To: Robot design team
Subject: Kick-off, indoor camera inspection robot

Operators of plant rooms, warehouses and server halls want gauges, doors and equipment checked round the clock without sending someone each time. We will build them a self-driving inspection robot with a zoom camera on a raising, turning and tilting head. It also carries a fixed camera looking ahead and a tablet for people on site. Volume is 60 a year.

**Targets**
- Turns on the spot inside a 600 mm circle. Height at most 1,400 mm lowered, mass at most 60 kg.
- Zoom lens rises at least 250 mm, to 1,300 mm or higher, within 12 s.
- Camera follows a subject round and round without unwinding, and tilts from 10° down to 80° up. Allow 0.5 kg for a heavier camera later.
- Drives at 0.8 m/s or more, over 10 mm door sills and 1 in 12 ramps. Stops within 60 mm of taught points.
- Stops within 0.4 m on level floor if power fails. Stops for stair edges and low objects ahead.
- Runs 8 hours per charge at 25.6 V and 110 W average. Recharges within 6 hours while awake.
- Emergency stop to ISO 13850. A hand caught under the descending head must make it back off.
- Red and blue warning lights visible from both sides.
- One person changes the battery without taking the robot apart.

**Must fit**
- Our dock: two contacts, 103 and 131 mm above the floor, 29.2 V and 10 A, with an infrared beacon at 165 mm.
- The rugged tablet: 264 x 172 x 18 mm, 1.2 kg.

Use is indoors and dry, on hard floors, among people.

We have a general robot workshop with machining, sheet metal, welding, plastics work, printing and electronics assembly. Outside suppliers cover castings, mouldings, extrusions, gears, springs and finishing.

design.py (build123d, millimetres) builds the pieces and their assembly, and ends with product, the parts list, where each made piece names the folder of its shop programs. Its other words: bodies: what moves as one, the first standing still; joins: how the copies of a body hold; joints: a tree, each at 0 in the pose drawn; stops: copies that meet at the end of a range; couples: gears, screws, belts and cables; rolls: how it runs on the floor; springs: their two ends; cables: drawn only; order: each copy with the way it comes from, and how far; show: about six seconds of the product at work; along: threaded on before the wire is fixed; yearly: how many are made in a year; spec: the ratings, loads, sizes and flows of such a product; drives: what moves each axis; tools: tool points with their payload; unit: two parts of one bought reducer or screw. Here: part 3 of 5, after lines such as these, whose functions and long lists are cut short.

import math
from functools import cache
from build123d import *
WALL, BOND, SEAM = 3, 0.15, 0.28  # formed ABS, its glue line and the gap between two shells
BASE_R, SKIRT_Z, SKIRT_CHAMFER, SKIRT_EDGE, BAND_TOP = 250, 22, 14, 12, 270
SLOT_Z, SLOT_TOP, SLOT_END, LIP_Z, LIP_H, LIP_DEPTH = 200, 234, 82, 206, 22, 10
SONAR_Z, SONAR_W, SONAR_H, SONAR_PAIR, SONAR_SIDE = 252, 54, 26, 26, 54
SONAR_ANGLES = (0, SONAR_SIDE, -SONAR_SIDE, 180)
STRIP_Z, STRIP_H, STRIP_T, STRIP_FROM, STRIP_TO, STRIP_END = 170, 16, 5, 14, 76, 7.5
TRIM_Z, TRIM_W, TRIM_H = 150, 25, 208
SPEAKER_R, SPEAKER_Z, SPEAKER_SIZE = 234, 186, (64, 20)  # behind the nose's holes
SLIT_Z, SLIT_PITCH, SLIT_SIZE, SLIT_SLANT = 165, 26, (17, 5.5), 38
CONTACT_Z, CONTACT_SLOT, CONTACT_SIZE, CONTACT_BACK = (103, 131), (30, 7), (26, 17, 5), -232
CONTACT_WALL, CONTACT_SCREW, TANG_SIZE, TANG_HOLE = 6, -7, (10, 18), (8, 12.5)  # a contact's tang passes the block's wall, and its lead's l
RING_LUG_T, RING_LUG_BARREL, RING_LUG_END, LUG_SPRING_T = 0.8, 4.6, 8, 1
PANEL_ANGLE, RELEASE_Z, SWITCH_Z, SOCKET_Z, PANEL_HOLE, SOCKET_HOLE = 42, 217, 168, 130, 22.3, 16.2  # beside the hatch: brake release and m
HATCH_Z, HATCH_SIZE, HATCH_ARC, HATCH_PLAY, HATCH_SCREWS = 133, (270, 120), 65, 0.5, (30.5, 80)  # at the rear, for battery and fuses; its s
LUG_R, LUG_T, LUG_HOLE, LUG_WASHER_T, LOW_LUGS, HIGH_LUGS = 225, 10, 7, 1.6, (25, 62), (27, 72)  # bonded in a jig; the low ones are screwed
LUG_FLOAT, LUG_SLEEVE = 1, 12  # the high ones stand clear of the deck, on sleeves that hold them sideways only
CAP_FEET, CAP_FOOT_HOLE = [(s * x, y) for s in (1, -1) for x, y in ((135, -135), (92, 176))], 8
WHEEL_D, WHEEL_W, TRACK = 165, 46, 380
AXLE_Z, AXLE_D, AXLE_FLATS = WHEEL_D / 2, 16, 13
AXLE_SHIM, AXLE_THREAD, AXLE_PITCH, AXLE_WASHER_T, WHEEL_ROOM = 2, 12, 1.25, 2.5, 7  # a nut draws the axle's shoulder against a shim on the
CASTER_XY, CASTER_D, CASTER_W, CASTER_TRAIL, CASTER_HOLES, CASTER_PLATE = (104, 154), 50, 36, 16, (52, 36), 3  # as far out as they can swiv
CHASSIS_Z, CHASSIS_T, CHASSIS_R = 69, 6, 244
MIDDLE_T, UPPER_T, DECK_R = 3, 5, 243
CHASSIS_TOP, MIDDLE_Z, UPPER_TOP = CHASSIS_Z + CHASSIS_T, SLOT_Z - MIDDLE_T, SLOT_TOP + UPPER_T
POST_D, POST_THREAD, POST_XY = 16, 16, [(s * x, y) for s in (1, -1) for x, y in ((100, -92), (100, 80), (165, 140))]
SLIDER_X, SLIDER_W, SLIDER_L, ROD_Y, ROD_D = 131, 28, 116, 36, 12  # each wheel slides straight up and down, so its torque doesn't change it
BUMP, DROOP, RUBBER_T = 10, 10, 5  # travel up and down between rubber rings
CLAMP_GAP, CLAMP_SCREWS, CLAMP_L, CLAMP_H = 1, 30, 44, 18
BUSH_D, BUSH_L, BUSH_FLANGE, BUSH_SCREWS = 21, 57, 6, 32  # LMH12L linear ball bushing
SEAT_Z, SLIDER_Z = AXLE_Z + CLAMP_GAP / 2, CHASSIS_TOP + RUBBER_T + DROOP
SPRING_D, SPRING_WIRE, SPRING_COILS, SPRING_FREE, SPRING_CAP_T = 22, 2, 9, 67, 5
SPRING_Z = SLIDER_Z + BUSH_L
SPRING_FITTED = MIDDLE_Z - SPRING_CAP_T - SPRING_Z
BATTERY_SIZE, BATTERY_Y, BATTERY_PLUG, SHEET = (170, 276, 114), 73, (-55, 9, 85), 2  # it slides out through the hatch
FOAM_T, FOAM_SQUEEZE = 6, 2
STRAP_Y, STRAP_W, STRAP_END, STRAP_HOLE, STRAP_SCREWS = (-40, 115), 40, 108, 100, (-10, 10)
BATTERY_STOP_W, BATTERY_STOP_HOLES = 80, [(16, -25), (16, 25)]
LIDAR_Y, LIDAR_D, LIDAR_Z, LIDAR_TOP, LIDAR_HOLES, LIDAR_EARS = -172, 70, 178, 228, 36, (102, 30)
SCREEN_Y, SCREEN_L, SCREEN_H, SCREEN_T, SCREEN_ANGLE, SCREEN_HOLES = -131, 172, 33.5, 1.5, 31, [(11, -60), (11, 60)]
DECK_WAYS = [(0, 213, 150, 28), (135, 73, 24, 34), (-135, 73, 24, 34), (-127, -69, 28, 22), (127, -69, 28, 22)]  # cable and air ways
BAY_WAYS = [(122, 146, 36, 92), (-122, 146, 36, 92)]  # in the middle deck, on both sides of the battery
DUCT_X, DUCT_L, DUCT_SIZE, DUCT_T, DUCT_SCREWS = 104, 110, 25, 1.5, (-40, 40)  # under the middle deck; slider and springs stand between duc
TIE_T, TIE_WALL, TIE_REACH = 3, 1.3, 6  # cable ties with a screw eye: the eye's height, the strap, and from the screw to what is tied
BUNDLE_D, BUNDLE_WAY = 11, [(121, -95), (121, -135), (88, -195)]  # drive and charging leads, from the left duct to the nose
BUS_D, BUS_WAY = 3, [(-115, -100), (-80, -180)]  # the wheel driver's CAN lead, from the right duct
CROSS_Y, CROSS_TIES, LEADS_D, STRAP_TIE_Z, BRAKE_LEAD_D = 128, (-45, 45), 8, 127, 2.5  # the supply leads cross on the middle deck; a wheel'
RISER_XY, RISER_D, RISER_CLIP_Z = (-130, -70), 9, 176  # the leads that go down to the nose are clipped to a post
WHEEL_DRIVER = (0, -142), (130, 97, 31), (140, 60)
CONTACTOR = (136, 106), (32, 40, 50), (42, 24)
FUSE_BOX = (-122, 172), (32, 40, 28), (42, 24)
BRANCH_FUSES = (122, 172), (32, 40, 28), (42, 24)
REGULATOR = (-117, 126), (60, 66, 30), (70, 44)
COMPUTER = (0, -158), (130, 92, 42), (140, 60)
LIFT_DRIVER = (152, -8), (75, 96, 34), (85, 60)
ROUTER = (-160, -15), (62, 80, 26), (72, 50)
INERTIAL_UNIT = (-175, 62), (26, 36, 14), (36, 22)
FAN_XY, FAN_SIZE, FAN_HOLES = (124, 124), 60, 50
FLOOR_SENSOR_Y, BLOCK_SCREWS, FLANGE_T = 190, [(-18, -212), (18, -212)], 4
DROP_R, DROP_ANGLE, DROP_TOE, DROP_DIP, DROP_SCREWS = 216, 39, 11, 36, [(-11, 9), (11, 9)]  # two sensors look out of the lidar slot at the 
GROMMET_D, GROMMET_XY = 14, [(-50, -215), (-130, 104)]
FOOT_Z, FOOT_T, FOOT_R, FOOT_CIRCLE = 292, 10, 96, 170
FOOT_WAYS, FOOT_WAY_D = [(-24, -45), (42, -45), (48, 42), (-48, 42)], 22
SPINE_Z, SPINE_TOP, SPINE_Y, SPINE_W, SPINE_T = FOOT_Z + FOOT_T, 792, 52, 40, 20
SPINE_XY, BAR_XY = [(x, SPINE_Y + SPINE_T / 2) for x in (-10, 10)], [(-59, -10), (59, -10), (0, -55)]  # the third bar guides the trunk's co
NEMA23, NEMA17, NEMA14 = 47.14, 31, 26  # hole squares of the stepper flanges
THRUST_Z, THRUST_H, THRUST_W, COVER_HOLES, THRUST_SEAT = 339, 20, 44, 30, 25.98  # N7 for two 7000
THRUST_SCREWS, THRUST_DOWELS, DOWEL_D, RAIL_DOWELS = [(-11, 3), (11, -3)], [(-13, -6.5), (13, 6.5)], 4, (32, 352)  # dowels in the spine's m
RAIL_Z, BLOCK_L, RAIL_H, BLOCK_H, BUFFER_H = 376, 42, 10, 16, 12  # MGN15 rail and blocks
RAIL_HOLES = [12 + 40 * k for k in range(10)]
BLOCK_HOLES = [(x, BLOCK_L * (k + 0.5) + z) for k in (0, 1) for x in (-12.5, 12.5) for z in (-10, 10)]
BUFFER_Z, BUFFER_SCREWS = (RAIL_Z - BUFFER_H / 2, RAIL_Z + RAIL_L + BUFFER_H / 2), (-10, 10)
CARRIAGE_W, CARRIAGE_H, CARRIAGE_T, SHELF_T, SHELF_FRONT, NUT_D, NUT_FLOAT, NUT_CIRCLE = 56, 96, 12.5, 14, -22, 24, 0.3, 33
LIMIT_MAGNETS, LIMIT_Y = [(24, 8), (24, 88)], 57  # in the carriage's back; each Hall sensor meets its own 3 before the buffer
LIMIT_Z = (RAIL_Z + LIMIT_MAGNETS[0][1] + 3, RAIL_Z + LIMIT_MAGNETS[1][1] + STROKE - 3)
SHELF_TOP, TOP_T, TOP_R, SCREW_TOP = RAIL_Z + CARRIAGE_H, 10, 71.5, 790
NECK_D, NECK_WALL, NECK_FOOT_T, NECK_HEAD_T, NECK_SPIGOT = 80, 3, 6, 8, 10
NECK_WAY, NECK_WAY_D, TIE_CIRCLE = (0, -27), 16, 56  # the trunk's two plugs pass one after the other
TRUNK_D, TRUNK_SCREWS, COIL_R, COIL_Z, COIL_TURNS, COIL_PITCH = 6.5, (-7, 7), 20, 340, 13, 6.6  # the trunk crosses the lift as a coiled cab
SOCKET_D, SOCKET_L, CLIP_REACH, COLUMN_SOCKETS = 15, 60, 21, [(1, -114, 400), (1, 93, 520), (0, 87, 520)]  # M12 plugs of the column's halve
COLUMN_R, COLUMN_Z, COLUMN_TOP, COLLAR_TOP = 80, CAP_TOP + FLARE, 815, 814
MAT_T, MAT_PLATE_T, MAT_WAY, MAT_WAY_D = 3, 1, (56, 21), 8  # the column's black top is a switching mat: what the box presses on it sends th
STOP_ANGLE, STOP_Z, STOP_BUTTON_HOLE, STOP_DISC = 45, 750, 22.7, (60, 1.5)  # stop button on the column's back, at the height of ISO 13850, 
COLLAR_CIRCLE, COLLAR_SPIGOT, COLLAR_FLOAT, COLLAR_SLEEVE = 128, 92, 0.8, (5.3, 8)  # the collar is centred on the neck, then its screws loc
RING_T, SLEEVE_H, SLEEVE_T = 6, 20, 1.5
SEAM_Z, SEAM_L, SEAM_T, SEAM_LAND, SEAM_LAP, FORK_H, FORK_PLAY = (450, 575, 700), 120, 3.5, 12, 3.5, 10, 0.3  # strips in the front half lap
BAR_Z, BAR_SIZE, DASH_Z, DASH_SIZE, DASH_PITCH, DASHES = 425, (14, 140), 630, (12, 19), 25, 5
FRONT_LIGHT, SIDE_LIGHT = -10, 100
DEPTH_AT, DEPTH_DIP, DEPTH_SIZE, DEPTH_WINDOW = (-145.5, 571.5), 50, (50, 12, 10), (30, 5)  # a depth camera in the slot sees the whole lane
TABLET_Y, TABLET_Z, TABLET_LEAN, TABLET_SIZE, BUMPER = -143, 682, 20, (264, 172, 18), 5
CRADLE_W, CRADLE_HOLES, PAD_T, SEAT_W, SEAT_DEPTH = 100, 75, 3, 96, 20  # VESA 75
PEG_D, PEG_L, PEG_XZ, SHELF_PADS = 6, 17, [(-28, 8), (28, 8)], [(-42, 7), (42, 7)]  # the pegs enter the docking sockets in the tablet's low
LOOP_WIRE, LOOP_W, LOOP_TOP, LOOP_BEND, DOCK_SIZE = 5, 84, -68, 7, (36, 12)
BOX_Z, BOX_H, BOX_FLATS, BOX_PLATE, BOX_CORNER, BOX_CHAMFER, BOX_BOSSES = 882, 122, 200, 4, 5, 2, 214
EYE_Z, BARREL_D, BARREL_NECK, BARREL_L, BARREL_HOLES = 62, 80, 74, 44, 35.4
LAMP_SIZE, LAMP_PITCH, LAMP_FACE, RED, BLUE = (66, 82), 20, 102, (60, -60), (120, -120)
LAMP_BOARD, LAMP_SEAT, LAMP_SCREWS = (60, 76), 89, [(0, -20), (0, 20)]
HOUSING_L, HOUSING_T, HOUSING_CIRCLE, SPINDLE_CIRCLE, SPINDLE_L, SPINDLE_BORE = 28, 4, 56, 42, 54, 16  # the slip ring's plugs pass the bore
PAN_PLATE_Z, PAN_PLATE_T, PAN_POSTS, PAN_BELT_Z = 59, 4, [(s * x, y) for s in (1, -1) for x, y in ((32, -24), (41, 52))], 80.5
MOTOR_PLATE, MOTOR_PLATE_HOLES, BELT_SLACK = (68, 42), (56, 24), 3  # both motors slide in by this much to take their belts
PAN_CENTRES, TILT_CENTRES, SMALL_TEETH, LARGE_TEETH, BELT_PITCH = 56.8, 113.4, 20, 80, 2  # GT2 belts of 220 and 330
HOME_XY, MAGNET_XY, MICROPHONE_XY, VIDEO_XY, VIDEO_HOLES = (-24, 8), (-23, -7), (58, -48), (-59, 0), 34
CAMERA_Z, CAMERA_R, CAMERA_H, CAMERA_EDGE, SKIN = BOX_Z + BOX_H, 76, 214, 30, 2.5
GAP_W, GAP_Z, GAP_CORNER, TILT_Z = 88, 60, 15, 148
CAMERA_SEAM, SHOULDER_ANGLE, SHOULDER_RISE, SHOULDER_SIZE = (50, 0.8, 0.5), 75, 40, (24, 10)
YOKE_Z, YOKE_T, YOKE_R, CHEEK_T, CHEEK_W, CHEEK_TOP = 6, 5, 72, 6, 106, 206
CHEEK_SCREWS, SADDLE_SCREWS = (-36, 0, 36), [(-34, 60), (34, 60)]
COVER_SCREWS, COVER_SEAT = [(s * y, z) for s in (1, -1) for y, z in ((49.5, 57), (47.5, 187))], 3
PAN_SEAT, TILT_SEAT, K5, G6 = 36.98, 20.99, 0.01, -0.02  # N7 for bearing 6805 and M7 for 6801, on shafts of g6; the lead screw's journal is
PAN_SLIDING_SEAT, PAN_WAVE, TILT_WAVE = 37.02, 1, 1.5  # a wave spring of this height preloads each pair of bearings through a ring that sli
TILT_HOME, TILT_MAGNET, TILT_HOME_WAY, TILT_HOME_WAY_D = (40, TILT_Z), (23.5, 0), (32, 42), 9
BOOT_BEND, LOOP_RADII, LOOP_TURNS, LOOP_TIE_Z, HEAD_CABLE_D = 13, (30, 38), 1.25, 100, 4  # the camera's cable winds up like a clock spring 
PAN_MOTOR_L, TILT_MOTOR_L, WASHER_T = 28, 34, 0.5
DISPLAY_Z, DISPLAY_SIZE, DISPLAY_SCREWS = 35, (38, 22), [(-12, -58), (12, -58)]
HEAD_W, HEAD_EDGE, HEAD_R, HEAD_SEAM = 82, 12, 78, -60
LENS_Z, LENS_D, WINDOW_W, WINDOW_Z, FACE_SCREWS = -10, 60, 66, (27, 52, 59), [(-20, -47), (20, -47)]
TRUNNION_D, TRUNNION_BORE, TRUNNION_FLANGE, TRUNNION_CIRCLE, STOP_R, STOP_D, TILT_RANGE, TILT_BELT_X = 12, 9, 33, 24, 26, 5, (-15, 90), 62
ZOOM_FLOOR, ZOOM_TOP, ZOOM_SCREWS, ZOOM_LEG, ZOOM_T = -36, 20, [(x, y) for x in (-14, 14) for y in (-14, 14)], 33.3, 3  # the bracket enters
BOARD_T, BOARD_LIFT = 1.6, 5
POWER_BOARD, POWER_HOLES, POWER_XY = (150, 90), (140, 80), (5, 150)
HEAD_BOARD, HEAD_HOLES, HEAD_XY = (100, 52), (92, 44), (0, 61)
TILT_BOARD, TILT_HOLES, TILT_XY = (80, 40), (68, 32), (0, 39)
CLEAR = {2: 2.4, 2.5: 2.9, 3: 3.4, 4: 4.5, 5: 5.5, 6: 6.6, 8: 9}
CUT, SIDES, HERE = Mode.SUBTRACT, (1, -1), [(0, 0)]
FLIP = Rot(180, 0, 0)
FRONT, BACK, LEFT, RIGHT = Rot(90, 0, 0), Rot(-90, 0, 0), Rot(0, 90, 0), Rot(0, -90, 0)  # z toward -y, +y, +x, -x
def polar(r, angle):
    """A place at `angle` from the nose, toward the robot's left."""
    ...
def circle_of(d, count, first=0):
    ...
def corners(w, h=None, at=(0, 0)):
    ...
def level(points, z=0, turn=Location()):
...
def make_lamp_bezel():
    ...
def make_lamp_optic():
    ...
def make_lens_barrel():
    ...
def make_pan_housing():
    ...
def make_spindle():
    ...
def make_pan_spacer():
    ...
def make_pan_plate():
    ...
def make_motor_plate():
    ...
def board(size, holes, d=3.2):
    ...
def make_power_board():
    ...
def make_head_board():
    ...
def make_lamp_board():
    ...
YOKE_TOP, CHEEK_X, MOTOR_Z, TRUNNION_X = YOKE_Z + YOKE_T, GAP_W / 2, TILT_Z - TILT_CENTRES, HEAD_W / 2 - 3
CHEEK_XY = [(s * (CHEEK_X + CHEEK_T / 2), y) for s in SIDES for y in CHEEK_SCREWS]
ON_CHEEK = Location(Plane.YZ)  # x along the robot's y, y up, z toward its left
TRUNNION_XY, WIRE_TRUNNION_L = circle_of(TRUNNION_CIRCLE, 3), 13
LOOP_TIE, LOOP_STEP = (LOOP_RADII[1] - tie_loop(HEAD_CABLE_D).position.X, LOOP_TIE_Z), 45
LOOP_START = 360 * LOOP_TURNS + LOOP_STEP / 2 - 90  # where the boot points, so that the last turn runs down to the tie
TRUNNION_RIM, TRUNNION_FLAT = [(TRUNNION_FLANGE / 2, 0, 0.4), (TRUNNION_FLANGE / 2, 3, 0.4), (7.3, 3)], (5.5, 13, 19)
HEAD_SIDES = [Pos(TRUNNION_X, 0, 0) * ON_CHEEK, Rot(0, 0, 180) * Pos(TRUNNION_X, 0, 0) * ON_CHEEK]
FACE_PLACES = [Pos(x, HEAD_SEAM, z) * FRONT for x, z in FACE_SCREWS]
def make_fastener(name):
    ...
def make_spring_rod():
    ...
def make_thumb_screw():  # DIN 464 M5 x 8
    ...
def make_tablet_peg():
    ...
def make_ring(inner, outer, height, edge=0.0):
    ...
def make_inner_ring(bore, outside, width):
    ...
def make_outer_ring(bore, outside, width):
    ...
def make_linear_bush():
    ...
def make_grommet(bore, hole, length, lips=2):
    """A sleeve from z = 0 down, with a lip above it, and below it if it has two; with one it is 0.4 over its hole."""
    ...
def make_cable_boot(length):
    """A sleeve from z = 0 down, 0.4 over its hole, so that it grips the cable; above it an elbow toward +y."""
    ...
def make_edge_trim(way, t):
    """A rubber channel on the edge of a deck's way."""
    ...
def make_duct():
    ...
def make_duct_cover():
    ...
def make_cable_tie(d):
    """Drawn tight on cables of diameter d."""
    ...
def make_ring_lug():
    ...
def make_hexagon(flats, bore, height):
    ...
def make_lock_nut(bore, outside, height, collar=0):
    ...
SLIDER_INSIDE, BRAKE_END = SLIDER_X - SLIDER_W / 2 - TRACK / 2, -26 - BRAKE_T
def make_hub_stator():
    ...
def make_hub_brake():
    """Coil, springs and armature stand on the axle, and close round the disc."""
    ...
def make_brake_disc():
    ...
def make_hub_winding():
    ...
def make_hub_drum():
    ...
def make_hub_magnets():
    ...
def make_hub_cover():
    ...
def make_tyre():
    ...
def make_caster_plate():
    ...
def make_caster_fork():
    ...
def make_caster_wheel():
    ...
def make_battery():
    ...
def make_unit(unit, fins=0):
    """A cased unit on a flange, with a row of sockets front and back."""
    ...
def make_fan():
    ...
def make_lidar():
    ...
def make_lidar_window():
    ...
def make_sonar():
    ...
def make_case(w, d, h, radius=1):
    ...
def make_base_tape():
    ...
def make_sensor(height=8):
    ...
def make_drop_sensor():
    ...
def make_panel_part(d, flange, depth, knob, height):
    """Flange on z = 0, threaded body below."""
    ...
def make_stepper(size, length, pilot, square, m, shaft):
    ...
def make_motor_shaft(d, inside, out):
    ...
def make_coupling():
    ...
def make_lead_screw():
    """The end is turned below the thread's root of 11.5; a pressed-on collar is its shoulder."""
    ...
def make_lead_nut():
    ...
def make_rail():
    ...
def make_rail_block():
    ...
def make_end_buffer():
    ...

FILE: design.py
@cache
def make_cable_clip(reach, bore):
    with BuildPart() as clip:
        prism(hull([(0, 0, 10.5), (reach, 0, bore / 2 + 2.3)]), -5, 5)
        rod(POST_D, -5, 5, mode=CUT)
        rod(bore, -5, 5, [(reach, 0)], CUT)
    return clip.part


@cache
def make_trunk_clamp():
    with BuildPart() as clamp:
        block(-11, 11, -6, 6, 0, 11, 1)
        rod(TRUNK_D, -6, 6, [Pos(0, 0, SHELF_FRONT - NECK_WAY[1]) * FRONT], CUT)
        drill(CLEAR[3], level([(x, 0) for x in TRUNK_SCREWS], 11), 11)
    return clamp.part


@cache
def make_safety_mat():
    with BuildPart() as mat:
        turned(broken((NECK_D / 2 + 1, 0), (COLLAR_R, 0), (COLLAR_R, MAT_T, 1.5), (NECK_D / 2 + 1, MAT_T, 0.5)))
        drill(10, level(COLLAR_XY, MAT_T), MAT_T)
    return mat.part


KEYPAD, TABLET_EYE, SIDE_BUTTON, TOP_BUTTON = (110, 0), (110, 60), (43, 6), (86, 6)


@cache
def make_tablet():
    w, h, t = TABLET_SIZE
    with BuildPart() as tablet:
        block(-w / 2, w / 2, -h / 2, h / 2, 0, t, 12)
        block(1 - w / 2, w / 2 - 8, 4 - h / 2, h / 2 - 4, t - 2, t, 10, CUT)
        drill(PEG_D + 0.3, [Pos(x, -h / 2, z) * FRONT for x, z in PEG_XZ], PEG_L - PAD_T + 1)
    return tablet.part


@cache
def make_tablet_glass():
    w, h, t = TABLET_SIZE
    with BuildPart() as glass:
        block(1 - w / 2, w / 2 - 8, 4 - h / 2, h / 2 - 4, t - 2, t, 10)
    return glass.part


@cache
def make_tablet_bumper():
    """The rubber jacket's corner at the top right."""
    w, h, t = TABLET_SIZE
    with BuildPart() as bumper:
        block(-20, 20, -20, 20, -2, t + 2, 16)
        fillet(bumper.edges().filter_by(Plane.XY), 2.5)
        block(-w, 20 - BUMPER, -h, 20 - BUMPER, 0, t, 12, CUT)
        block(-w, 6, -h, 6, -3, t + 3, 6, CUT)
    return bumper.part


@cache
def make_tablet_keypad():
    w, _, t = TABLET_SIZE
    with BuildPart() as keypad:
        with BuildSketch() as outline:
            Polygon((w / 2, -50), (w / 2, 50), (121, 44), (119, 27), (99, 22), (99, -22), (119, -27), (121, -44), align=None)
        prism(outline.sketch, t, t + 1)
        drill(15, level([KEYPAD], t + 1), 1)
    return keypad.part


@cache
def make_tablet_eye():
    with BuildPart() as eye:
        prism(rounded(19, 30, 5), 0, 1)
        prism(rounded(9, 17, None), 0, 1, CUT)
    return eye.part


@cache
def make_tablet_button():
    with BuildPart() as button:
        prism(rounded(18, 7, None), 0, 3)
        fillet(button.edges().group_by(Axis.Z)[-1], 1)
    return button.part


@cache
def make_speaker():
    with BuildPart() as speaker:
        prism(rounded(*SPEAKER_SIZE, 3), -10, 0)
        prism(rounded(55, 8, None), -2, 0, CUT)
    return speaker.part


@cache
def make_depth_camera():
    w, h, t = DEPTH_SIZE
    with BuildPart() as camera:
        block(-w / 2, w / 2, -h / 2, h / 2, -t, 0, 1.5)
        drill(4.5, level([(s * 8, 0) for s in SIDES]), 0.5)
    return camera.part


@cache
def make_fixed_camera():
    with BuildPart() as camera:
        block(-25, 25, -25, 25, -30, 0, 4)
        turned(broken((0, 0), (16, 0), (16, 20), (17.5, 20), (17.5, 36, 1), (14, 36), (11, 33), (0, 33)))
        drill(3, level(corners(BARREL_HOLES)), 7)
    return camera.part


@cache
def make_round(d, t):
    return spun([(0, 0), (d / 2, 0), (d / 2, t), (0, t)])


@cache
def make_video_module():
    with BuildPart() as module:
        add(board((42, 42), corners(VIDEO_HOLES)))
        block(-11, 11, -11, 11, BOARD_T, 10)
    return module.part


def tip_radius(teeth):
    return teeth * BELT_PITCH / math.tau - 0.254


@cache
def make_pulley(teeth, bore, hub, m, collar=0):
    """The belt's middle is on z = 0, the hub above it."""
    r = tip_radius(teeth)
    with BuildPart() as pulley:
        rod(2 * r, -3.5, 3.5)
        rod(1.15, -3.5, 3.5, circle_of(2 * r - 0.35, teeth), CUT)
        rod(2 * r + 4, -4.5, -3.5)
        rod(2 * r + 4, 3.5, 4.5)
        rod(hub, 4.5, 11.5)
        if collar:
            rod(bore + 3.6, 11.5, 11.5 + collar)
        rod(bore, -5, 15, mode=CUT)
        rod(m, 0, hub, [Pos(0, 0, 8) * LEFT], CUT)
    return pulley.part


@cache
def make_belt(centres):
    wheels = [(0, 0, tip_radius(LARGE_TEETH)), (0, centres, tip_radius(SMALL_TEETH))]
    with BuildPart() as belt:
        prism(hull([(x, y, r + 0.65) for x, y, r in wheels]), -3, 3)
        prism(hull(wheels), -3, 3, CUT)
    return belt.part


@cache
def make_slip_ring():
    with BuildPart() as capsule:
        rod(24, -2.4, 0)
        rod(12.4, 0, 19)
        drill(CLEAR[2.5], level(SLIP_XY), 2.4)
        drill(8, level(HERE, 19), 12)
    return capsule.part


@cache
def make_zoom_camera():
    with BuildPart() as camera:
        block(-25, 25, -58, 26, ZOOM_FLOOR, ZOOM_TOP, 2)
        turned(broken((0, 58), (22, 58), (22, 72, 1), (18, 72), (14, 69), (0, 69)), [facing(0, 0, LENS_Z)])
        drill(3, level(ZOOM_SCREWS, ZOOM_FLOOR, FLIP), 5)
        drill(2, level(INFRARED_XY, ZOOM_TOP), 5)
    return camera.part


INFRARED_XY = [(-15, -44), (15, -44)]


@cache
def make_infrared_lamp():
    with BuildPart() as lamp:
        block(-21, 21, -58, -39, 0, 2, 2)
        block(-24, 24, -58, -52, 2, 34, 1)
        rod(14, 58, 66, [facing(0, 0, 23) * Pos(x, 0) for x in (-16, 0, 16)])
        drill(CLEAR[2], level(INFRARED_XY, 2), 2)
    return lamp.part


# ---------------------------------------------------------------- where everything stands
TURN = {1: Location(), -1: Rot(0, 0, 180)}
BOX, CAMERA, HEAD = Pos(0, 0, BOX_Z), Pos(0, 0, CAMERA_Z), Pos(0, 0, CAMERA_Z + TILT_Z)
WHEELS = [Pos(s * TRACK / 2, 0, AXLE_Z) * TURN[s] * LEFT for s in SIDES]
HATCH = TURN[-1] * Pos(0, 0, HATCH_Z)
BUSHES = level(RODS, SPRING_Z - BUSH_FLANGE)
CLIPS = [Pos(*BAR_XY[bar], z) * Rot(0, 0, bearing) for bar, bearing, z in COLUMN_SOCKETS]
TRUNK_OFFSET = Vector(FOOT_WAYS[0]) - Vector(BAR_XY[2])
TRUNK_CLIP = Pos(*BAR_XY[2], SPINE_Z + 8) * Rot(0, 0, math.degrees(math.atan2(TRUNK_OFFSET.Y, TRUNK_OFFSET.X)))
TRUNK_CLAMP = Pos(0, SHELF_FRONT, SHELF_TOP - SHELF_T / 2) * FRONT
LAMPS = [BOX * facing(a, 0, EYE_Z) for a in RED + BLUE]
EYE, LENS, CRADLE = BOX * facing(0, BOX_WALL, EYE_Z), HEAD * facing(0, HEAD_R, LENS_Z), TABLET * Rot(0, 0, 90)
CHEEKS = [CAMERA * TURN[s] * Pos(CHEEK_X, 0, 0) * ON_CHEEK for s in SIDES]
TRUNNIONS = [HEAD * side for side in HEAD_SIDES]
PAN_MOTOR, TILT_MOTOR = BOX * Pos(0, PAN_CENTRES, PAN_PLATE_Z + PAN_PLATE_T), CHEEKS[0] * Pos(0, MOTOR_Z)
PAN_PULLEYS = [BOX * Pos(0, 0, PAN_BELT_Z), BOX * Pos(0, PAN_CENTRES, PAN_BELT_Z) * FLIP]
TILT_PULLEYS = [CHEEKS[0] * Pos(0, z, TILT_BELT_X - CHEEK_X) * FLIP for z in (TILT_Z, MOTOR_Z)]
LIMITS = [Pos(SPINE_W / 2, LIMIT_Y, z) * ON_CHEEK * Rot(0, 0, 180) for z in LIMIT_Z]
FLOOR_SENSORS = [Pos(0, s * FLOOR_SENSOR_Y, CHASSIS_Z) * Rot(0, 0, 90 * s) * FLIP for s in SIDES]
HOME_SENSOR = BOX * Pos(*HOME_XY, PAN_PLATE_Z + PAN_PLATE_T) * Rot(0, 0, -90)
TILT_SENSOR = CHEEKS[0] * Pos(*TILT_HOME, CHEEK_T) * Rot(0, 0, 180)
BUFFERS = [Pos(0, SPINE_Y, z) * FRONT for z in BUFFER_Z]
RELEASE, SWITCH, SOCKET = (facing(180 + PANEL_ANGLE, BASE_R, z) for z in (RELEASE_Z, SWITCH_Z, SOCKET_Z))
STOP = facing(180 + STOP_ANGLE, COLUMN_R + STOP_DISC[1], STOP_Z)
RISER_OFFSET = Vector(RISER_XY) - Vector(POST_XY[3])
RISER_CLIP = Pos(*POST_XY[3], RISER_CLIP_Z) * Rot(0, 0, math.degrees(math.atan2(RISER_OFFSET.Y, RISER_OFFSET.X)))
HEAD_TIE = CHEEKS[1] * Pos(*LOOP_TIE, CHEEK_T)
LIGHTS, SIDE_TAPE = (FRONT_LIGHT, SIDE_LIGHT, -SIDE_LIGHT), (BAR_Z - BAR_SIZE[1] / 2, DASH_Z + 60)
POWER_AT, HEAD_AT, TILT_AT = Pos(*POWER_XY, UPPER_TOP + BOARD_LIFT), BOX * Pos(*HEAD_XY, BOX_PLATE + BOARD_LIFT), CAMERA * Pos(*TILT_XY, YOKE_TOP + BOARD_LIFT)
VIDEO_AT, SPEAKER = BOX * Pos(*VIDEO_XY, BOX_PLATE + BOARD_LIFT), facing(0, SPEAKER_R, SPEAKER_Z)
BOARD_HOLES = {
    "Power board": [POWER_AT * p for p in level(corners(*POWER_HOLES))],
    "Box board": [HEAD_AT * p for p in level(corners(*HEAD_HOLES))] + [VIDEO_AT * p for p in level(corners(VIDEO_HOLES))],
    "Tilt board": [TILT_AT * p for p in level(corners(*TILT_HOLES))],
}
PAN_BEARING, TILT_BEARING, THRUST_BEARING = (25, 37, 7), (12, 21, 5), (10, 26, 8)


def within(frame, places):
    return [frame * p for p in places]


AT = {
    "Frame post": level(POST_XY, CHASSIS_TOP),
    "Deck spacer": level(POST_XY, SLOT_Z),
    "Mast post": level(circle_of(FOOT_CIRCLE, 6, 30), UPPER_TOP),
    "Slot screen": SCREENS,
    "Low lug": [Rot(0, 0, a) * Pos(0, 0, CHASSIS_Z) * Rot(0, 180, 0) for a in lugs(LOW_LUGS)],
    "High lug": [Rot(0, 0, a) * Pos(0, 0, UPPER_TOP + LUG_FLOAT) for a in lugs(HIGH_LUGS)],
    "Lug washer": level([polar(LUG_R, a) for a in lugs(LOW_LUGS)], CHASSIS_Z - LUG_T, FLIP),
    "Lug sleeve": level([polar(LUG_R, a) for a in lugs(HIGH_LUGS)], UPPER_TOP),
    "Hatch ledge": [HATCH * Rot(0, 0, s * HATCH_ARC / 2) * Rot(0, 90 - 90 * s, 0) for s in SIDES],
    "Cap foot": level(CAP_FEET, UPPER_TOP),
    "Side trim": [Rot(0, 0, s * 90) * Pos(0, 0, TRIM_Z) for s in SIDES],
    "Sonar window": [Rot(0, 0, a) * Pos(0, 0, SONAR_Z) for a in SONAR_ANGLES],
    "Sonar": [facing(a, BASE_R, SONAR_Z) for a in SONAR_ANGLES],
    **dict.fromkeys(("Light strip", "Base LED tape"), [Rot(0, 0, s * (STRIP_FROM + STRIP_TO) / 2) * Pos(0, 0, STRIP_Z) for s in SIDES]),
    "Charging contact": [contact * Pos(0, 0, -CONTACT_SIZE[2] / 2) for contact in CONTACTS],
    **{name: [Pos((contact * Pos(*TANG_HOLE)).position) * Pos(0, 0, CONTACT_SIZE[2] / 2 + z) for contact in CONTACTS] for name, z in (("Ring lug", 0), ("Lug spring washer", RING_LUG_T))},
    "Floor sensor": FLOOR_SENSORS,
    "Drop sensor": [Pos(0, 0, UPPER_TOP) * p for p in DROP_SENSORS],
    "Battery strap": level([(0, y) for y in STRAP_Y], CHASSIS_TOP),
    "Battery pad": level([(0, y) for y in STRAP_Y], STRAP_Z - FOAM_T),
    "Battery stop": BATTERY_STOPS,
    "Thumb screw": within(BATTERY_STOPS[1], level(BATTERY_STOP_HOLES, SHEET)),
    "Chassis grommet": level(GROMMET_XY, CHASSIS_TOP),
    **dict.fromkeys(("Duct", "Duct cover"), DUCTS),
    "Bundle tie": BUNDLE_TIES + DECK_TIES,
    "Bus tie": BUS_TIES,
    "Strap tie": within(Pos(0, STRAP_Y[0], CHASSIS_TOP), STRAP_TIES),
    "Slider tie": [Pos(s * SLIDER_X, 0, SEAT_Z) * SLIDER_TIE for s in SIDES],
    "Bay trim": level([way[:2] for way in BAY_WAYS], MIDDLE_Z),
    "Side way trim": level([way[:2] for way in DECK_WAYS[1:3]], SLOT_TOP),
    "Axle shim": [wheel * Pos(0, 0, BRAKE_END - AXLE_SHIM) for wheel in WHEELS],
    "Wheel slider": level([(s * SLIDER_X, 0) for s in SIDES], SEAT_Z),
    "Linear bush": BUSHES,
    "Axle clamp": level([(s * SLIDER_X, 0) for s in SIDES], AXLE_Z - CLAMP_GAP / 2),
    **dict.fromkeys(("Spring rod", "Droop buffer"), level(RODS, CHASSIS_TOP)),
    "Bump buffer": level(RODS, SPRING_Z + BUMP),
    "Spring": level(RODS, SPRING_Z),
    "Spring cap": level(RODS, SPRING_Z + SPRING_FITTED),
    **dict.fromkeys(("Hub stator", "Hub brake", "Brake disc", "Hub drum", "Hub magnets", "Hub cover", "Tyre"), WHEELS),
    "Hub winding": [w * turn for w in WHEELS for turn in (Location(), FLIP)],
    "Hub bearing": [w * Pos(0, 0, z) for w in WHEELS for z in (-24, 11)],
    **dict.fromkeys(("Caster plate", "Caster fork"), level(CASTERS, CHASSIS_Z)),
    "Caster wheel": level([(x, y + CASTER_TRAIL) for x, y in CASTERS], CASTER_D / 2, LEFT),
    "Mast grommet": level(FOOT_WAYS, SPINE_Z),
    "Column sleeve": [Pos(0, 0, COLUMN_Z) * TURN[s] for s in SIDES],
    "Column ring": [Pos(0, 0, RING_Z) * TURN[s] for s in SIDES],
    "Seam strip": [Pos(0, 0, z) * Rot(0, 90 - 90 * s, 0) for s in SIDES for z in SEAM_Z],
    "Collar sleeve": level(COLLAR_XY, RING_Z),
    "Tie bar": level(BAR_XY, SPINE_Z),
    "Rail block": [Pos(0, SPINE_Y, RAIL_Z + k * BLOCK_L) for k in (0, 1)],
    "End buffer": BUFFERS,
    "Limit sensor": LIMITS,
    **dict.fromkeys(("Thrust inner ring", "Thrust outer ring"), [Pos(0, 0, THRUST_TOP - k * THRUST_BEARING[2]) for k in (2, 1)]),
    "Cable clip": CLIPS,
    "Column plug": [clip * Pos(CLIP_REACH, 0, -SOCKET_L / 2) for clip in CLIPS],
    "Tablet peg": [TABLET * Pos(x, SHELF_Y + SHEET / 2, z) * BACK for x, z in PEG_XZ],
    "Shoulder window": [CAMERA * Rot(0, 0, s * SHOULDER_ANGLE) for s in SIDES],
    "Light bar": [Rot(0, 0, a) * Pos(0, 0, BAR_Z) for a in LIGHTS],
    "Dash light": [Rot(0, 0, a) * Pos(0, 0, DASH_Z) for a in LIGHTS[1:]],
    "Side LED tape": [facing(a, INSIDE_R - 5, sum(SIDE_TAPE) / 2) for a in LIGHTS[1:]],
    "Tablet bumper": [TABLET * Pos(x * (TABLET_SIZE[0] / 2 - 20 + BUMPER), y * (TABLET_SIZE[1] / 2 - 20 + BUMPER)) * Rot(0, 0, 90 * k) for k, (x, y) in enumerate(((1, 1), (-1, 1), (-1, -1), (1, -1)))],
    "Tablet button": [TABLET * Pos(TABLET_SIZE[0] / 2, *SIDE_BUTTON) * ON_CHEEK, TABLET * Pos(TOP_BUTTON[0], TABLET_SIZE[1] / 2, TOP_BUTTON[1]) * BACK],
    **{f"{colour} {part}": [lamp * Pos(0, 0, z) for lamp in lamps] for colour, lamps in (("Red", LAMPS[:2]), ("Blue", LAMPS[2:])) for part, z in (("lamp board", LAMP_SEAT), ("bezel", LAMP_FACE), ("optic", LAMP_FACE))},
    **{f"{name} spacer": [p * Pos(0, 0, -BOARD_LIFT) for p in holes] for name, holes in BOARD_HOLES.items()},
    "Pan standoff": within(BOX, level(PAN_POSTS, PAN_PLATE_Z + PAN_PLATE_T)),
    **dict.fromkeys(("Pan inner ring", "Pan outer ring"), [CAMERA * Pos(0, 0, z) for z in (-PAN_BEARING[2], -HOUSING_L)]),
    **dict.fromkeys(("Tilt inner ring", "Tilt outer ring"), [c * Pos(0, TILT_Z) for c in CHEEKS]),
    "Motor pulley": [PAN_PULLEYS[1], TILT_PULLEYS[1]],
    "Cheek plate": CHEEKS,
    "Trunnion boot": [TRUNNIONS[1] * Pos(0, 0, WIRE_TRUNNION_L) * Rot(0, 0, LOOP_START)],
}

FASTENERS = {
    "Caster screw": ("ISO4762 M5x8", level([p for c in CASTERS for p in corners(*CASTER_HOLES, c)], CHASSIS_Z - CASTER_PLATE, FLIP)),
    "Rod screw": ("ISO4762 M6x16", level(RODS, CHASSIS_Z, FLIP)),
    "Rod top screw": ("ISO4762 M6x14", level(RODS, SLOT_Z)),
    "Bush screw": ("ISO4762 M4x10", [bush * Pos(*p, BUSH_FLANGE - 4) for bush in BUSHES for p in BUSH_XY]),
    "Clamp screw": ("ISO4762 M6x30", level([(s * SLIDER_X, k * CLAMP_SCREWS / 2) for s in SIDES for k in SIDES], AXLE_Z - CLAMP_GAP / 2 - CLAMP_H, FLIP)),
    "Strap screw": ("ISO4762 M5x8", level(STRAP_XY + plan_of(BATTERY_STOPS[:1], BATTERY_STOP_HOLES), CHASSIS_TOP + SHEET)),
    "Post screw": ("ISO4762 M6x16", level(POST_XY, CHASSIS_Z, FLIP)),
    "Chassis unit screw": ("ISO4762 M4x8", level(unit_holes(WHEEL_DRIVER, CONTACTOR, FUSE_BOX, BRANCH_FUSES), CHASSIS_TOP + FLANGE_T)),
    "Axle washer": (f"ISO7089 M{AXLE_THREAD}", [wheel * Pos(0, 0, SLIDER_INSIDE) * FLIP for wheel in WHEELS]),

    "Axle nut": (f"ISO4035 M{AXLE_THREAD}x{AXLE_PITCH}", [wheel * Pos(0, 0, SLIDER_INSIDE - AXLE_WASHER_T) * FLIP for wheel in WHEELS]),
    "Contact washer": ("ISO7089 M3", CONTACT_SCREWS),
    "Contact screw": ("ISO4762 M3x12", [p * Pos(0, 0, WASHER_T) for p in CONTACT_SCREWS]),
    "Terminal screw": ("ISO4762 M4x8", [p * Pos(0, 0, LUG_SPRING_T) for p in AT["Lug spring washer"]]),
    "Duct screw": ("ISO7380 M3x5", [duct * Pos(0, y, DUCT_T) for duct in DUCTS for y in DUCT_SCREWS]),
    "Deck tie screw": ("ISO7380 M3x6", [p * Pos(0, 0, TIE_T) for p in AT["Bundle tie"] + BUS_TIES]),
    "Strap tie screw": ("ISO7380 M3x5", [p * Pos(0, 0, TIE_T) for p in AT["Strap tie"]]),
    "Slider tie screw": ("ISO7380 M3x8", [p * Pos(0, 0, TIE_T) for p in AT["Slider tie"]]),
    "Head tie screw": ("ISO7380 M3x8", [HEAD_TIE * Pos(0, 0, TIE_T)]),
    "Block screw": ("ISO4762 M4x10", level(BLOCK_SCREWS, CHASSIS_TOP + 5)),
    "Floor sensor screw": ("ISO4762 M3x12", [p * Pos(0, 0, 8) for p in FLOOR_SENSORS]),
    "Lidar screw": ("ISO4762 M3x6", level(corners(LIDAR_HOLES, at=(0, LIDAR_Y)), LIDAR_Z - SHEET, FLIP)),
    "Lidar bracket screw": ("ISO4762 M3x5", level(corners(*LIDAR_EARS, (0, LIDAR_Y)), MIDDLE_Z - SHEET, FLIP)),
    "Screen screw": ("ISO4762 M3x6", [s * Pos(*p, SCREEN_T) for s in SCREENS for p in SCREEN_HOLES]),
    "Deck screw": ("ISO4762 M6x55", level(POST_XY, UPPER_TOP)),
    "Mast post screw": ("ISO4762 M6x16", level(circle_of(FOOT_CIRCLE, 6, 30), SLOT_TOP, FLIP)),
    "Deck unit screw": ("ISO4762 M4x8", level(unit_holes(COMPUTER, LIFT_DRIVER, ROUTER, INERTIAL_UNIT, REGULATOR), UPPER_TOP + FLANGE_T)),
    "Drop sensor screw": ("ISO4762 M3x8", level(plan_of(DROP_SENSORS, DROP_SCREWS), UPPER_TOP + 3)),
    "Fan screw": ("ISO4762 M4x20", level(corners(FAN_HOLES, at=FAN_XY), UPPER_TOP + 15)),
    **{f"{name} screw": ("ISO4762 M3x10", [p * Pos(0, 0, BOARD_T) for p in holes]) for name, holes in BOARD_HOLES.items()},
    "Low lug screw": ("ISO4762 M4x16", [p * Pos(0, 0, LUG_WASHER_T) for p in AT["Lug washer"]]),
    "High lug screw": ("ISO4762 M4x16", [p * Pos(0, 0, LUG_SLEEVE) for p in AT["Lug sleeve"]]),
    "Hatch insert": ("INSERT M4x6", [HATCH * facing(a, HATCH_R - WALL, z) for a, z in HATCH_HOLES]),
    "Hatch screw": ("ISO7380 M4x8", [HATCH * facing(a, HATCH_R, z) for a, z in HATCH_HOLES]),
    "Foot screw": ("ISO4762 M6x20", level(circle_of(FOOT_CIRCLE, 6, 30), SPINE_Z)),
    "Spine screw": ("ISO4762 M6x22", level(SPINE_XY + BAR_XY, FOOT_Z, FLIP)),
    "Lift motor screw": ("ISO4762 M4x16", level(corners(NEMA23), SPINE_Z)),
    "Rail screw": ("ISO4762 M3x12", [Pos(0, SPINE_Y - 5.5, RAIL_Z + z) * FRONT for z in RAIL_HOLES]),
    "Buffer screw": ("ISO4762 M3x12", [b * Pos(x, 0, 5.5) for b in BUFFERS for x in BUFFER_SCREWS]),
    "Limit sensor screw": ("ISO7380 M3x12", [p * Pos(0, 0, 8) for p in LIMITS]),
    "Carriage screw": ("ISO4762 M3x16", [Pos(x, CARRIAGE_Y - CARRIAGE_T, RAIL_Z + z) * FRONT for x, z in BLOCK_HOLES]),
    "Thrust block screw": ("ISO4762 M6x25", [Pos(x, SPINE_Y + SPINE_T - 6.5, THRUST_Z + THRUST_H / 2 + z) * BACK for x, z in THRUST_SCREWS]),
    "Thrust dowel": (f"ISO2338 {DOWEL_D}x24", [Pos(x, SPINE_Y - 8, THRUST_Z + THRUST_H / 2 + z) * BACK for x, z in THRUST_DOWELS]),
    "Rail dowel": (f"ISO2338 {DOWEL_D}x12", [Pos(x, SPINE_Y + 9, z) * FRONT for x, z in RAIL_PINS]),
    "Limit magnet": ("MAGNET 4x2", [Pos(x, CARRIAGE_Y - 2, RAIL_Z + z) * BACK for x, z in LIMIT_MAGNETS]),
    "Trunk clamp screw": ("ISO4762 M3x16", [TRUNK_CLAMP * Pos(x, 0, 11) for x in TRUNK_SCREWS]),
    "Thrust cover screw": ("ISO4762 M3x8", level(corners(COVER_HOLES), THRUST_TOP + 3)),
    "Lead nut screw": ("ISO4762 M4x35", level(NUT_XY, TUBE_Z + NECK_SPIGOT)),
    "Tie rod": ("ROD M5x420", level(TIE_XY, BOX_Z + 12)),
    "Tie nut": ("ISO7040 M5", level(TIE_XY, BOX_Z + BOX_PLATE)),
    "Top plate screw": ("ISO10642 M6x20", level(SPINE_XY + BAR_XY, RING_Z)),
    "Collar screw": ("ISO7380 M4x20", level(COLLAR_XY, COLLAR_TOP + MAT_PLATE_T)),
    "Cradle insert": ("INSERT M4x6", within(TABLET, level(corners(CRADLE_HOLES), CRADLE_BACK))),
    "Cradle screw": ("ISO7380 M4x8", within(TABLET, level(corners(CRADLE_HOLES), -PAD_T))),
    "Cradle pad": (f"FOOT 10x{PAD_T}", within(TABLET, level(corners(44, 104), -PAD_T, FLIP) + [Pos(x, SHELF_Y + SHEET / 2, z) * FRONT for x, z in SHELF_PADS])),
    "Box insert": ("INSERT M4x6", within(BOX, level(BOX_XY, LID_Z) + level(BOX_XY, BOX_PLATE, FLIP))),
    "Floor screw": ("ISO10642 M4x10", within(BOX, level(BOX_XY, 0, FLIP))),
    "Lid screw": ("ISO10642 M4x10", within(BOX, level(BOX_XY, BOX_H))),
    "Lamp screw": ("TAPPING 2.2x13", [lamp * Pos(*p, LAMP_SEAT - LAMP_BOSS) * FLIP for lamp in LAMPS for p in LAMP_SCREWS]),
    "Barrel screw": ("ISO4762 M3x12", within(EYE, level(corners(BARREL_HOLES), 4))),
    "Housing screw": ("ISO4762 M4x8", within(CAMERA, level(HOUSING_XY, -BOX_PLATE - HOUSING_T, FLIP))),
    "Standoff screw": ("ISO10642 M4x10", within(CAMERA, level(PAN_POSTS))),
    "Pan plate screw": ("ISO4762 M4x10", within(BOX, level(PAN_POSTS, PAN_PLATE_Z, FLIP))),
    "Motor plate screw": ("ISO4762 M4x8", within(PAN_MOTOR, level(corners(*MOTOR_PLATE_HOLES), -PAN_PLATE_T, FLIP))),
    "Pan motor screw": ("ISO4762 M3x8", within(PAN_MOTOR, level(corners(NEMA17), PAN_PLATE_T))),
    "Home magnet": ("MAGNET 4x2", [PAN_PULLEYS[0] * Pos(*MAGNET_XY, -4.5) * FLIP, TILT_PULLEYS[0] * Pos(*TILT_MAGNET, 4.5)]),
    "Slip ring screw": ("ISO4762 M2.5x6", within(BOX, level(SLIP_XY, PAN_PLATE_Z - 2.4, FLIP))),
    "Home sensor screw": ("ISO7380 M3x12", [HOME_SENSOR * Pos(0, 0, 8)]),
    "Tilt sensor screw": ("ISO7380 M3x10", [TILT_SENSOR * Pos(0, 0, 4)]),
    "Pan set screw": ("ISO4026 M4x8", [PAN_PULLEYS[0] * Pos(SPINDLE_FLAT[0] + 8, 0, 8) * LEFT]),
    "Tilt set screw": ("ISO4026 M3x6", [TILT_PULLEYS[0] * Pos(TRUNNION_FLAT[0] + 6, 0, 8) * LEFT]),
    "Motor set screw": ("ISO4026 M3x6", [p * Pos(8, 0, 8) * LEFT for p in AT["Motor pulley"]]),
    "Spindle screw": ("ISO10642 M4x10", within(CAMERA, level(SPINDLE_XY, 2, FLIP))),
    "Cheek screw": ("ISO10642 M3x10", within(CAMERA, level(CHEEK_XY, YOKE_Z, FLIP))),
    "Display insert": ("INSERT M3x5", within(CAMERA, level(DISPLAY_SCREWS, YOKE_TOP, FLIP))),
    "Display screw": ("ISO10642 M3x10", within(CAMERA, level(DISPLAY_SCREWS, YOKE_Z, FLIP))),
    "Saddle screw": ("TAPPING 2.9x13", [c * Pos(*p, CHEEK_T) for c in CHEEKS for p in SADDLE_SCREWS]),
    "Tilt motor washer": ("ISO7089 M3", within(TILT_MOTOR, level(corners(NEMA14), CHEEK_T))),
    "Tilt motor screw": ("ISO4762 M3x10", within(TILT_MOTOR, level(corners(NEMA14), CHEEK_T + WASHER_T))),
    "Cover screw": ("ISO7380 M3x8", [c * Pos(*p, CHEEK_T + COVER_SEAT) for c in CHEEKS for p in COVER_SCREWS]),
    "Trunnion screw": ("ISO10642 M3x10", [t * Pos(*p, 3) for t in TRUNNIONS for p in TRUNNION_XY]),
    "Stop pin": (f"ISO2338 {STOP_D}x16", [TRUNNIONS[0] * Pos(-STOP_R, 0, -6)]),
    "Zoom screw": ("ISO7380 M3x6", within(HEAD, level(ZOOM_SCREWS, ZOOM_FLOOR - ZOOM_T, FLIP))),
    "Infrared screw": ("ISO4762 M2x6", within(HEAD, level(INFRARED_XY, ZOOM_TOP + 2))),
    "Face screw": ("TAPPING 2.9x13", [HEAD * p * Pos(0, 0, 4) for p in FACE_PLACES]),
}


def fitted(name):
    size, places = FASTENERS[name]
    return [place * make_fastener(size) for place in places]


if __name__ == "__main__":
    assembly = Compound(children=[
        Location() * make_front_shell(),  # Front shell-1
        TURN[-1] * make_rear_shell(),  # Rear shell-1
        Location() * make_cap(),  # Cap-1
        HATCH * make_hatch(),  # Hatch-1
        *[place * make_hatch_ledge() for place in AT["Hatch ledge"]],  # Hatch ledge
        *[place * make_shell_lug() for place in AT["Low lug"]],  # Low lug
        *[place * make_shell_lug() for place in AT["High lug"]],  # High lug
        *[place * make_cap_foot() for place in AT["Cap foot"]],  # Cap foot
        *[place * make_side_trim() for place in AT["Side trim"]],  # Side trim
        *[place * make_sonar_window() for place in AT["Sonar window"]],  # Sonar window
        *[place * make_light_strip() for place in AT["Light strip"]],  # Light strip
        Location() * make_nose_grille(),  # Nose grille-1
        Pos(0, 0, CHASSIS_TOP) * make_contact_block(),  # Contact block-1
        *[place * make_charging_contact() for place in AT["Charging contact"]],  # Charging contact
        *[place * make_ring_lug() for place in AT["Ring lug"]],  # Ring lug
        *[place * make_ring(4.3, 9, LUG_SPRING_T) for place in AT["Lug spring washer"]],  # Lug spring washer
        Pos(0, 0, CHASSIS_Z) * make_chassis_plate(),  # Chassis plate-1
        Pos(0, 0, MIDDLE_Z) * make_middle_deck(),  # Middle deck-1
        Pos(0, 0, SLOT_TOP) * make_upper_deck(),  # Upper deck-1
        *[place * make_frame_post() for place in AT["Frame post"]],  # Frame post
        *[place * make_deck_spacer() for place in AT["Deck spacer"]],  # Deck spacer
        *[place * make_slot_screen() for place in AT["Slot screen"]],  # Slot screen
        *[place * make_battery_stop() for place in AT["Battery stop"]],  # Battery stop
        *[place * make_battery_strap() for place in AT["Battery strap"]],  # Battery strap
        Pos(0, LIDAR_Y, MIDDLE_Z) * make_lidar_bracket(),  # Lidar bracket-1
        *[place * make_wheel_slider() for place in AT["Wheel slider"]],  # Wheel slider
        *[place * make_axle_clamp() for place in AT["Axle clamp"]],  # Axle clamp
        *[place * make_spring() for place in AT["Spring"]],  # Spring
        *[place * make_spring_cap() for place in AT["Spring cap"]],  # Spring cap
        POWER_AT * make_power_board(),  # Power board-1
        *[place * make_spring_rod() for place in AT["Spring rod"]],  # Spring rod
        *[place * make_linear_bush() for place in AT["Linear bush"]],  # Linear bush
        *[place * make_ring(ROD_D - 0.3, SPRING_D, RUBBER_T) for place in AT["Droop buffer"]],  # Droop buffer
        *[place * make_ring(ROD_D - 0.3, 17, RUBBER_T) for place in AT["Bump buffer"]],  # Bump buffer
        *[place * make_ring(4.3, 12, LUG_WASHER_T) for place in AT["Lug washer"]],  # Lug washer
        *[place * make_ring(4.3, LUG_HOLE - 1, LUG_SLEEVE) for place in AT["Lug sleeve"]],  # Lug sleeve
        *[place * make_hub_stator() for place in AT["Hub stator"]],  # Hub stator
        *[place * make_ring(AXLE_D + 0.1, 22, AXLE_SHIM) for place in AT["Axle shim"]],  # Axle shim
        *[place * make_hub_brake() for place in AT["Hub brake"]],  # Hub brake
        *[place * make_brake_disc() for place in AT["Brake disc"]],  # Brake disc
        *[place * make_hub_winding() for place in AT["Hub winding"]],  # Hub winding
        *[place * make_ring(17, 34.9, 10, 0.3) for place in AT["Hub bearing"]],  # Hub bearing
        *[place * make_hub_drum() for place in AT["Hub drum"]],  # Hub drum
        *[place * make_hub_magnets() for place in AT["Hub magnets"]],  # Hub magnets
        *[place * make_hub_cover() for place in AT["Hub cover"]],  # Hub cover
        *[place * make_tyre() for place in AT["Tyre"]],  # Tyre
        *[place * make_caster_plate() for place in AT["Caster plate"]],  # Caster plate
        *[place * make_caster_fork() for place in AT["Caster fork"]],  # Caster fork
        *[place * make_caster_wheel() for place in AT["Caster wheel"]],  # Caster wheel
        Pos(0, BATTERY_Y, CHASSIS_TOP) * make_battery(),  # Battery-1
        *[place * make_case(150, STRAP_W, FOAM_T) for place in AT["Battery pad"]],  # Battery pad
        *[place * make_thumb_screw() for place in AT["Thumb screw"]],  # Thumb screw
        Pos(*WHEEL_DRIVER[0], CHASSIS_TOP) * make_unit(WHEEL_DRIVER, 11),  # Wheel driver-1
        Pos(*CONTACTOR[0], CHASSIS_TOP) * make_unit(CONTACTOR),  # Contactor-1
        Pos(*FUSE_BOX[0], CHASSIS_TOP) * make_unit(FUSE_BOX),  # Fuse box-1
        Pos(*BRANCH_FUSES[0], CHASSIS_TOP) * make_unit(BRANCH_FUSES),  # Branch fuses-1
        Pos(*COMPUTER[0], UPPER_TOP) * make_unit(COMPUTER, 11),  # Computer-1
        Pos(*LIFT_DRIVER[0], UPPER_TOP) * make_unit(LIFT_DRIVER, 6),  # Lift driver-1
        Pos(*ROUTER[0], UPPER_TOP) * make_unit(ROUTER),  # Router-1
        Pos(*REGULATOR[0], UPPER_TOP) * make_unit(REGULATOR, 5),  # Regulator-1
        Pos(*INERTIAL_UNIT[0], UPPER_TOP) * make_unit(INERTIAL_UNIT),  # Inertial unit-1
        Pos(*FAN_XY, UPPER_TOP) * make_fan(),  # Fan-1
        Pos(0, LIDAR_Y, LIDAR_Z) * make_lidar(),  # Lidar-1
        Pos(0, LIDAR_Y, LIDAR_Z) * make_lidar_window(),  # Lidar window-1
        *[place * make_sonar() for place in AT["Sonar"]],  # Sonar
        Pos(0, CONTACT_BACK - 4, SLIT_Z - 8) * make_case(72, 14, 15),  # Dock receiver-1
        *[place * make_sensor() for place in AT["Floor sensor"]],  # Floor sensor
        *[place * make_drop_sensor() for place in AT["Drop sensor"]],  # Drop sensor
        *[place * make_grommet(8, GROMMET_D, CHASSIS_T) for place in AT["Chassis grommet"]],  # Chassis grommet
        *[place * make_duct() for place in AT["Duct"]],  # Duct
        *[place * make_duct_cover() for place in AT["Duct cover"]],  # Duct cover
        *[place * make_cable_tie(BUNDLE_D) for place in AT["Bundle tie"]],  # Bundle tie
        *[place * make_cable_tie(BUS_D) for place in AT["Bus tie"]],  # Bus tie
        *[place * make_cable_tie(LEADS_D) for place in AT["Strap tie"]],  # Strap tie
        *[place * make_cable_tie(BRAKE_LEAD_D) for place in AT["Slider tie"]],  # Slider tie
        RISER_CLIP * make_cable_clip(RISER_OFFSET.length, RISER_D),  # Riser clip-1
        *[place * make_edge_trim(BAY_WAYS[0], MIDDLE_T) for place in AT["Bay trim"]],  # Bay trim
        Pos(*DECK_WAYS[3][:2], MIDDLE_Z) * make_edge_trim(DECK_WAYS[3], MIDDLE_T),  # Riser trim-1
        Pos(*DECK_WAYS[0][:2], SLOT_TOP) * make_edge_trim(DECK_WAYS[0], UPPER_T),  # Rear way trim-1
        *[place * make_edge_trim(DECK_WAYS[1], UPPER_T) for place in AT["Side way trim"]],  # Side way trim
        Pos(*DECK_WAYS[3][:2], SLOT_TOP) * make_edge_trim(DECK_WAYS[3], UPPER_T),  # Front way trim-1
        *[place * make_base_tape() for place in AT["Base LED tape"]],  # Base LED tape
        SWITCH * make_panel_part(22, 29, 40, 24, 14),  # Main switch-1
        SWITCH * Pos(0, 0, -7.5) * make_hexagon(26, 22, 4),  # Switch nut-1
        RELEASE * make_panel_part(22, 29, 34, 22, 8),  # Brake release-1
        RELEASE * Pos(0, 0, -7.5) * make_hexagon(26, 22, 4),  # Release nut-1
        SOCKET * make_panel_part(16, 20, 18, 16, 8),  # Charge socket-1
        SOCKET * Pos(0, 0, -6.3) * make_hexagon(19, 16, 3),  # Socket nut-1
        STOP * make_panel_part(22, 29, 30, 38, 22),  # Stop button-1
        STOP * Pos(0, 0, -8.5 - STOP_DISC[1]) * make_hexagon(26, 22, 4),  # Stop nut-1
        *[place * make_ring(3.2, 6, BOARD_LIFT) for place in AT["Power board spacer"]],  # Power board spacer
        *[place * make_ring(3.2, 6, BOARD_LIFT) for place in AT["Box board spacer"]],  # Box board spacer
        *[place * make_ring(3.2, 6, BOARD_LIFT) for place in AT["Tilt board spacer"]],  # Tilt board spacer
        *[place * make_mast_post() for place in AT["Mast post"]],  # Mast post
        Pos(0, 0, FOOT_Z) * make_mast_foot(),  # Mast foot-1
        Pos(0, SPINE_Y + SPINE_T / 2, SPINE_Z) * make_spine(),  # Spine-1
        *[place * make_tie_bar() for place in AT["Tie bar"]],  # Tie bar
        Pos(0, 0, THRUST_Z) * make_thrust_block(),  # Thrust block-1
        Pos(0, 0, THRUST_TOP) * make_thrust_cover(),  # Thrust cover-1
        Pos(0, 0, RAIL_Z) * make_carriage(),  # Carriage-1
        Pos(0, 0, SHELF_TOP) * make_neck_foot(),  # Neck foot-1
        Pos(0, 0, TUBE_Z) * make_neck_tube(),  # Neck tube-1
        BOX * FLIP * make_neck_head(),  # Neck head-1
        Pos(0, 0, SPINE_TOP) * make_top_plate(),  # Top plate-1
        Pos(0, 0, RING_Z + RING_T) * make_collar(),  # Collar-1
        *[place * make_ring(*COLLAR_SLEEVE, COLLAR_TOP - RING_Z) for place in AT["Collar sleeve"]],  # Collar sleeve
        Pos(0, 0, COLLAR_TOP) * make_mat_plate(),  # Mat plate-1
        Pos(0, 0, COLLAR_TOP + MAT_PLATE_T) * make_safety_mat(),  # Safety mat-1
        Pos(0, 0, FOOT_Z) * Rot(0, 0, 90) * make_stepper(57, 76, 38.1, NEMA23, 4, 8),  # Lift motor-1
        Pos(0, 0, FOOT_Z) * make_motor_shaft(8, 70, 21),  # Lift motor shaft-1
        Pos(0, 0, THRUST_TOP - 59) * make_coupling(),  # Coupling-1
        Pos(0, 0, THRUST_TOP) * make_lead_screw(),  # Lead screw-1
        Pos(0, 0, THRUST_TOP) * make_ring(THRUST_BEARING[0] + K5, 15, 3),  # Screw collar-1
        Pos(0, 0, SHELF_TOP - SHELF_T) * make_lead_nut(),  # Lead nut-1
        Pos(0, 0, THRUST_TOP - 26) * make_lock_nut(10, 18, 5, 5),  # Thrust nut-1
        *[place * make_inner_ring(*THRUST_BEARING) for place in AT["Thrust inner ring"]],  # Thrust inner ring
        *[place * make_outer_ring(*THRUST_BEARING) for place in AT["Thrust outer ring"]],  # Thrust outer ring
        Pos(0, SPINE_Y, RAIL_Z) * make_rail(),  # Rail-1
        *[place * make_rail_block() for place in AT["Rail block"]],  # Rail block
        *[place * make_end_buffer() for place in AT["End buffer"]],  # End buffer
        *[place * make_sensor() for place in AT["Limit sensor"]],  # Limit sensor
        *[place * make_grommet(18, FOOT_WAY_D, FOOT_T) for place in AT["Mast grommet"]],  # Mast grommet

        Pos(*NECK_WAY, TUBE_Z + NECK_SPIGOT) * make_grommet(TRUNK_D, NECK_WAY_D, NECK_FOOT_T + NECK_SPIGOT, 1),  # Foot grommet-1
        BOX * Pos(*NECK_WAY, BOX_PLATE) * make_grommet(TRUNK_D, NECK_WAY_D, BOX_PLATE + NECK_HEAD_T + NECK_SPIGOT, 1),  # Head grommet-1
        CAMERA * Pos(0, 0, YOKE_Z + 4) * make_grommet(5, SPINDLE_BORE, 8, 1),  # Spindle grommet-1
        *[place * make_cable_boot(19) for place in AT["Trunnion boot"]],  # Trunnion boot
        HEAD_TIE * make_cable_tie(HEAD_CABLE_D),  # Head tie-1
        CHEEKS[0] * Pos(*TILT_HOME_WAY, CHEEK_T) * make_grommet(4, TILT_HOME_WAY_D, CHEEK_T, 1),  # Cheek grommet-1
        *[place * make_cable_clip(CLIP_REACH, SOCKET_D) for place in AT["Cable clip"]],  # Cable clip
        *[place * make_round(SOCKET_D, SOCKET_L) for place in AT["Column plug"]],  # Column plug
        TRUNK_CLIP * make_cable_clip(TRUNK_OFFSET.length, TRUNK_D),  # Trunk clip-1
        TRUNK_CLAMP * make_trunk_clamp(),  # Trunk clamp-1
        Location() * make_column_front(),  # Column front-1
        TURN[-1] * make_column_rear(),  # Column rear-1
        Rot(0, 0, 180 + STOP_ANGLE) * Pos(0, 0, STOP_Z) * make_stop_disc(),  # Stop disc-1
        *[place * make_column_sleeve() for place in AT["Column sleeve"]],  # Column sleeve
        *[place * make_column_ring() for place in AT["Column ring"]],  # Column ring
        *[place * make_seam_strip() for place in AT["Seam strip"]],  # Seam strip
        *[place * make_light_bar() for place in AT["Light bar"]],  # Light bar
        *[place * make_dash_light() for place in AT["Dash light"]],  # Dash light
        Location() * make_depth_holder(),  # Depth holder-1
        DEPTH_EYE * make_depth_camera(),  # Depth camera-1
        TABLET * Pos(0, 0, CRADLE_BACK) * make_cradle_seat(),  # Cradle seat-1
        CRADLE * make_cradle(),  # Cradle-1
        TABLET * make_cradle_loop(),  # Cradle loop-1
        *[place * make_tablet_peg() for place in AT["Tablet peg"]],  # Tablet peg
        facing(FRONT_LIGHT, INSIDE_R - 5, BAR_Z) * make_case(8, BAR_SIZE[1], 1.5),  # Front LED tape-1
        *[place * make_case(8, SIDE_TAPE[1] - SIDE_TAPE[0], 1.5) for place in AT["Side LED tape"]],  # Side LED tape
        SPEAKER * make_speaker(),  # Speaker-1
        TABLET * Pos(0, 0, -14) * make_case(*DOCK_SIZE, 14, 2),  # Tablet dock-1
        TABLET * make_tablet(),  # Tablet-1
        TABLET * make_tablet_glass(),  # Tablet glass-1
        *[place * make_tablet_bumper() for place in AT["Tablet bumper"]],  # Tablet bumper
        TABLET * make_tablet_keypad(),  # Tablet keypad-1
        *[place * make_tablet_button() for place in AT["Tablet button"]],  # Tablet button
        TABLET * Pos(*TABLET_EYE, TABLET_SIZE[2]) * make_tablet_eye(),  # Tablet lens rim-1
        BOX * make_box_floor(),  # Box floor-1
        BOX * make_box_shell(),  # Box shell-1
        BOX * Pos(0, 0, LID_Z) * make_box_lid(),  # Box lid-1
        *[place * make_lamp_board() for place in AT["Red lamp board"]],  # Red lamp board
        *[place * make_lamp_bezel() for place in AT["Red bezel"]],  # Red bezel
        *[place * make_lamp_optic() for place in AT["Red optic"]],  # Red optic
        *[place * make_lamp_board() for place in AT["Blue lamp board"]],  # Blue lamp board
        *[place * make_lamp_bezel() for place in AT["Blue bezel"]],  # Blue bezel
        *[place * make_lamp_optic() for place in AT["Blue optic"]],  # Blue optic
        EYE * make_lens_barrel(),  # Lens barrel-1
        HEAD_AT * make_head_board(),  # Head board-1
        CAMERA * make_pan_housing(),  # Pan housing-1
        BOX * Pos(0, 0, PAN_PLATE_Z) * make_pan_plate(),  # Pan plate-1
        PAN_MOTOR * make_motor_plate(),  # Motor plate-1
        CAMERA * Pos(0, 0, PAN_BEARING[2] - HOUSING_L) * make_pan_spacer(),  # Pan spacer-1
        CAMERA * Pos(0, 0, PAN_BEARING[2] - HOUSING_L) * make_ring(32, 36.8, PAN_WAVE),  # Pan wave spring-1
        CAMERA * make_spindle(),  # Spindle-1
        EYE * Pos(0, 0, -WALL) * make_fixed_camera(),  # Fixed camera-1
        EYE * Pos(0, 0, BARREL_L - 7) * make_round(66, 2),  # Barrel glass-1
        VIDEO_AT * make_video_module(),  # Video module-1
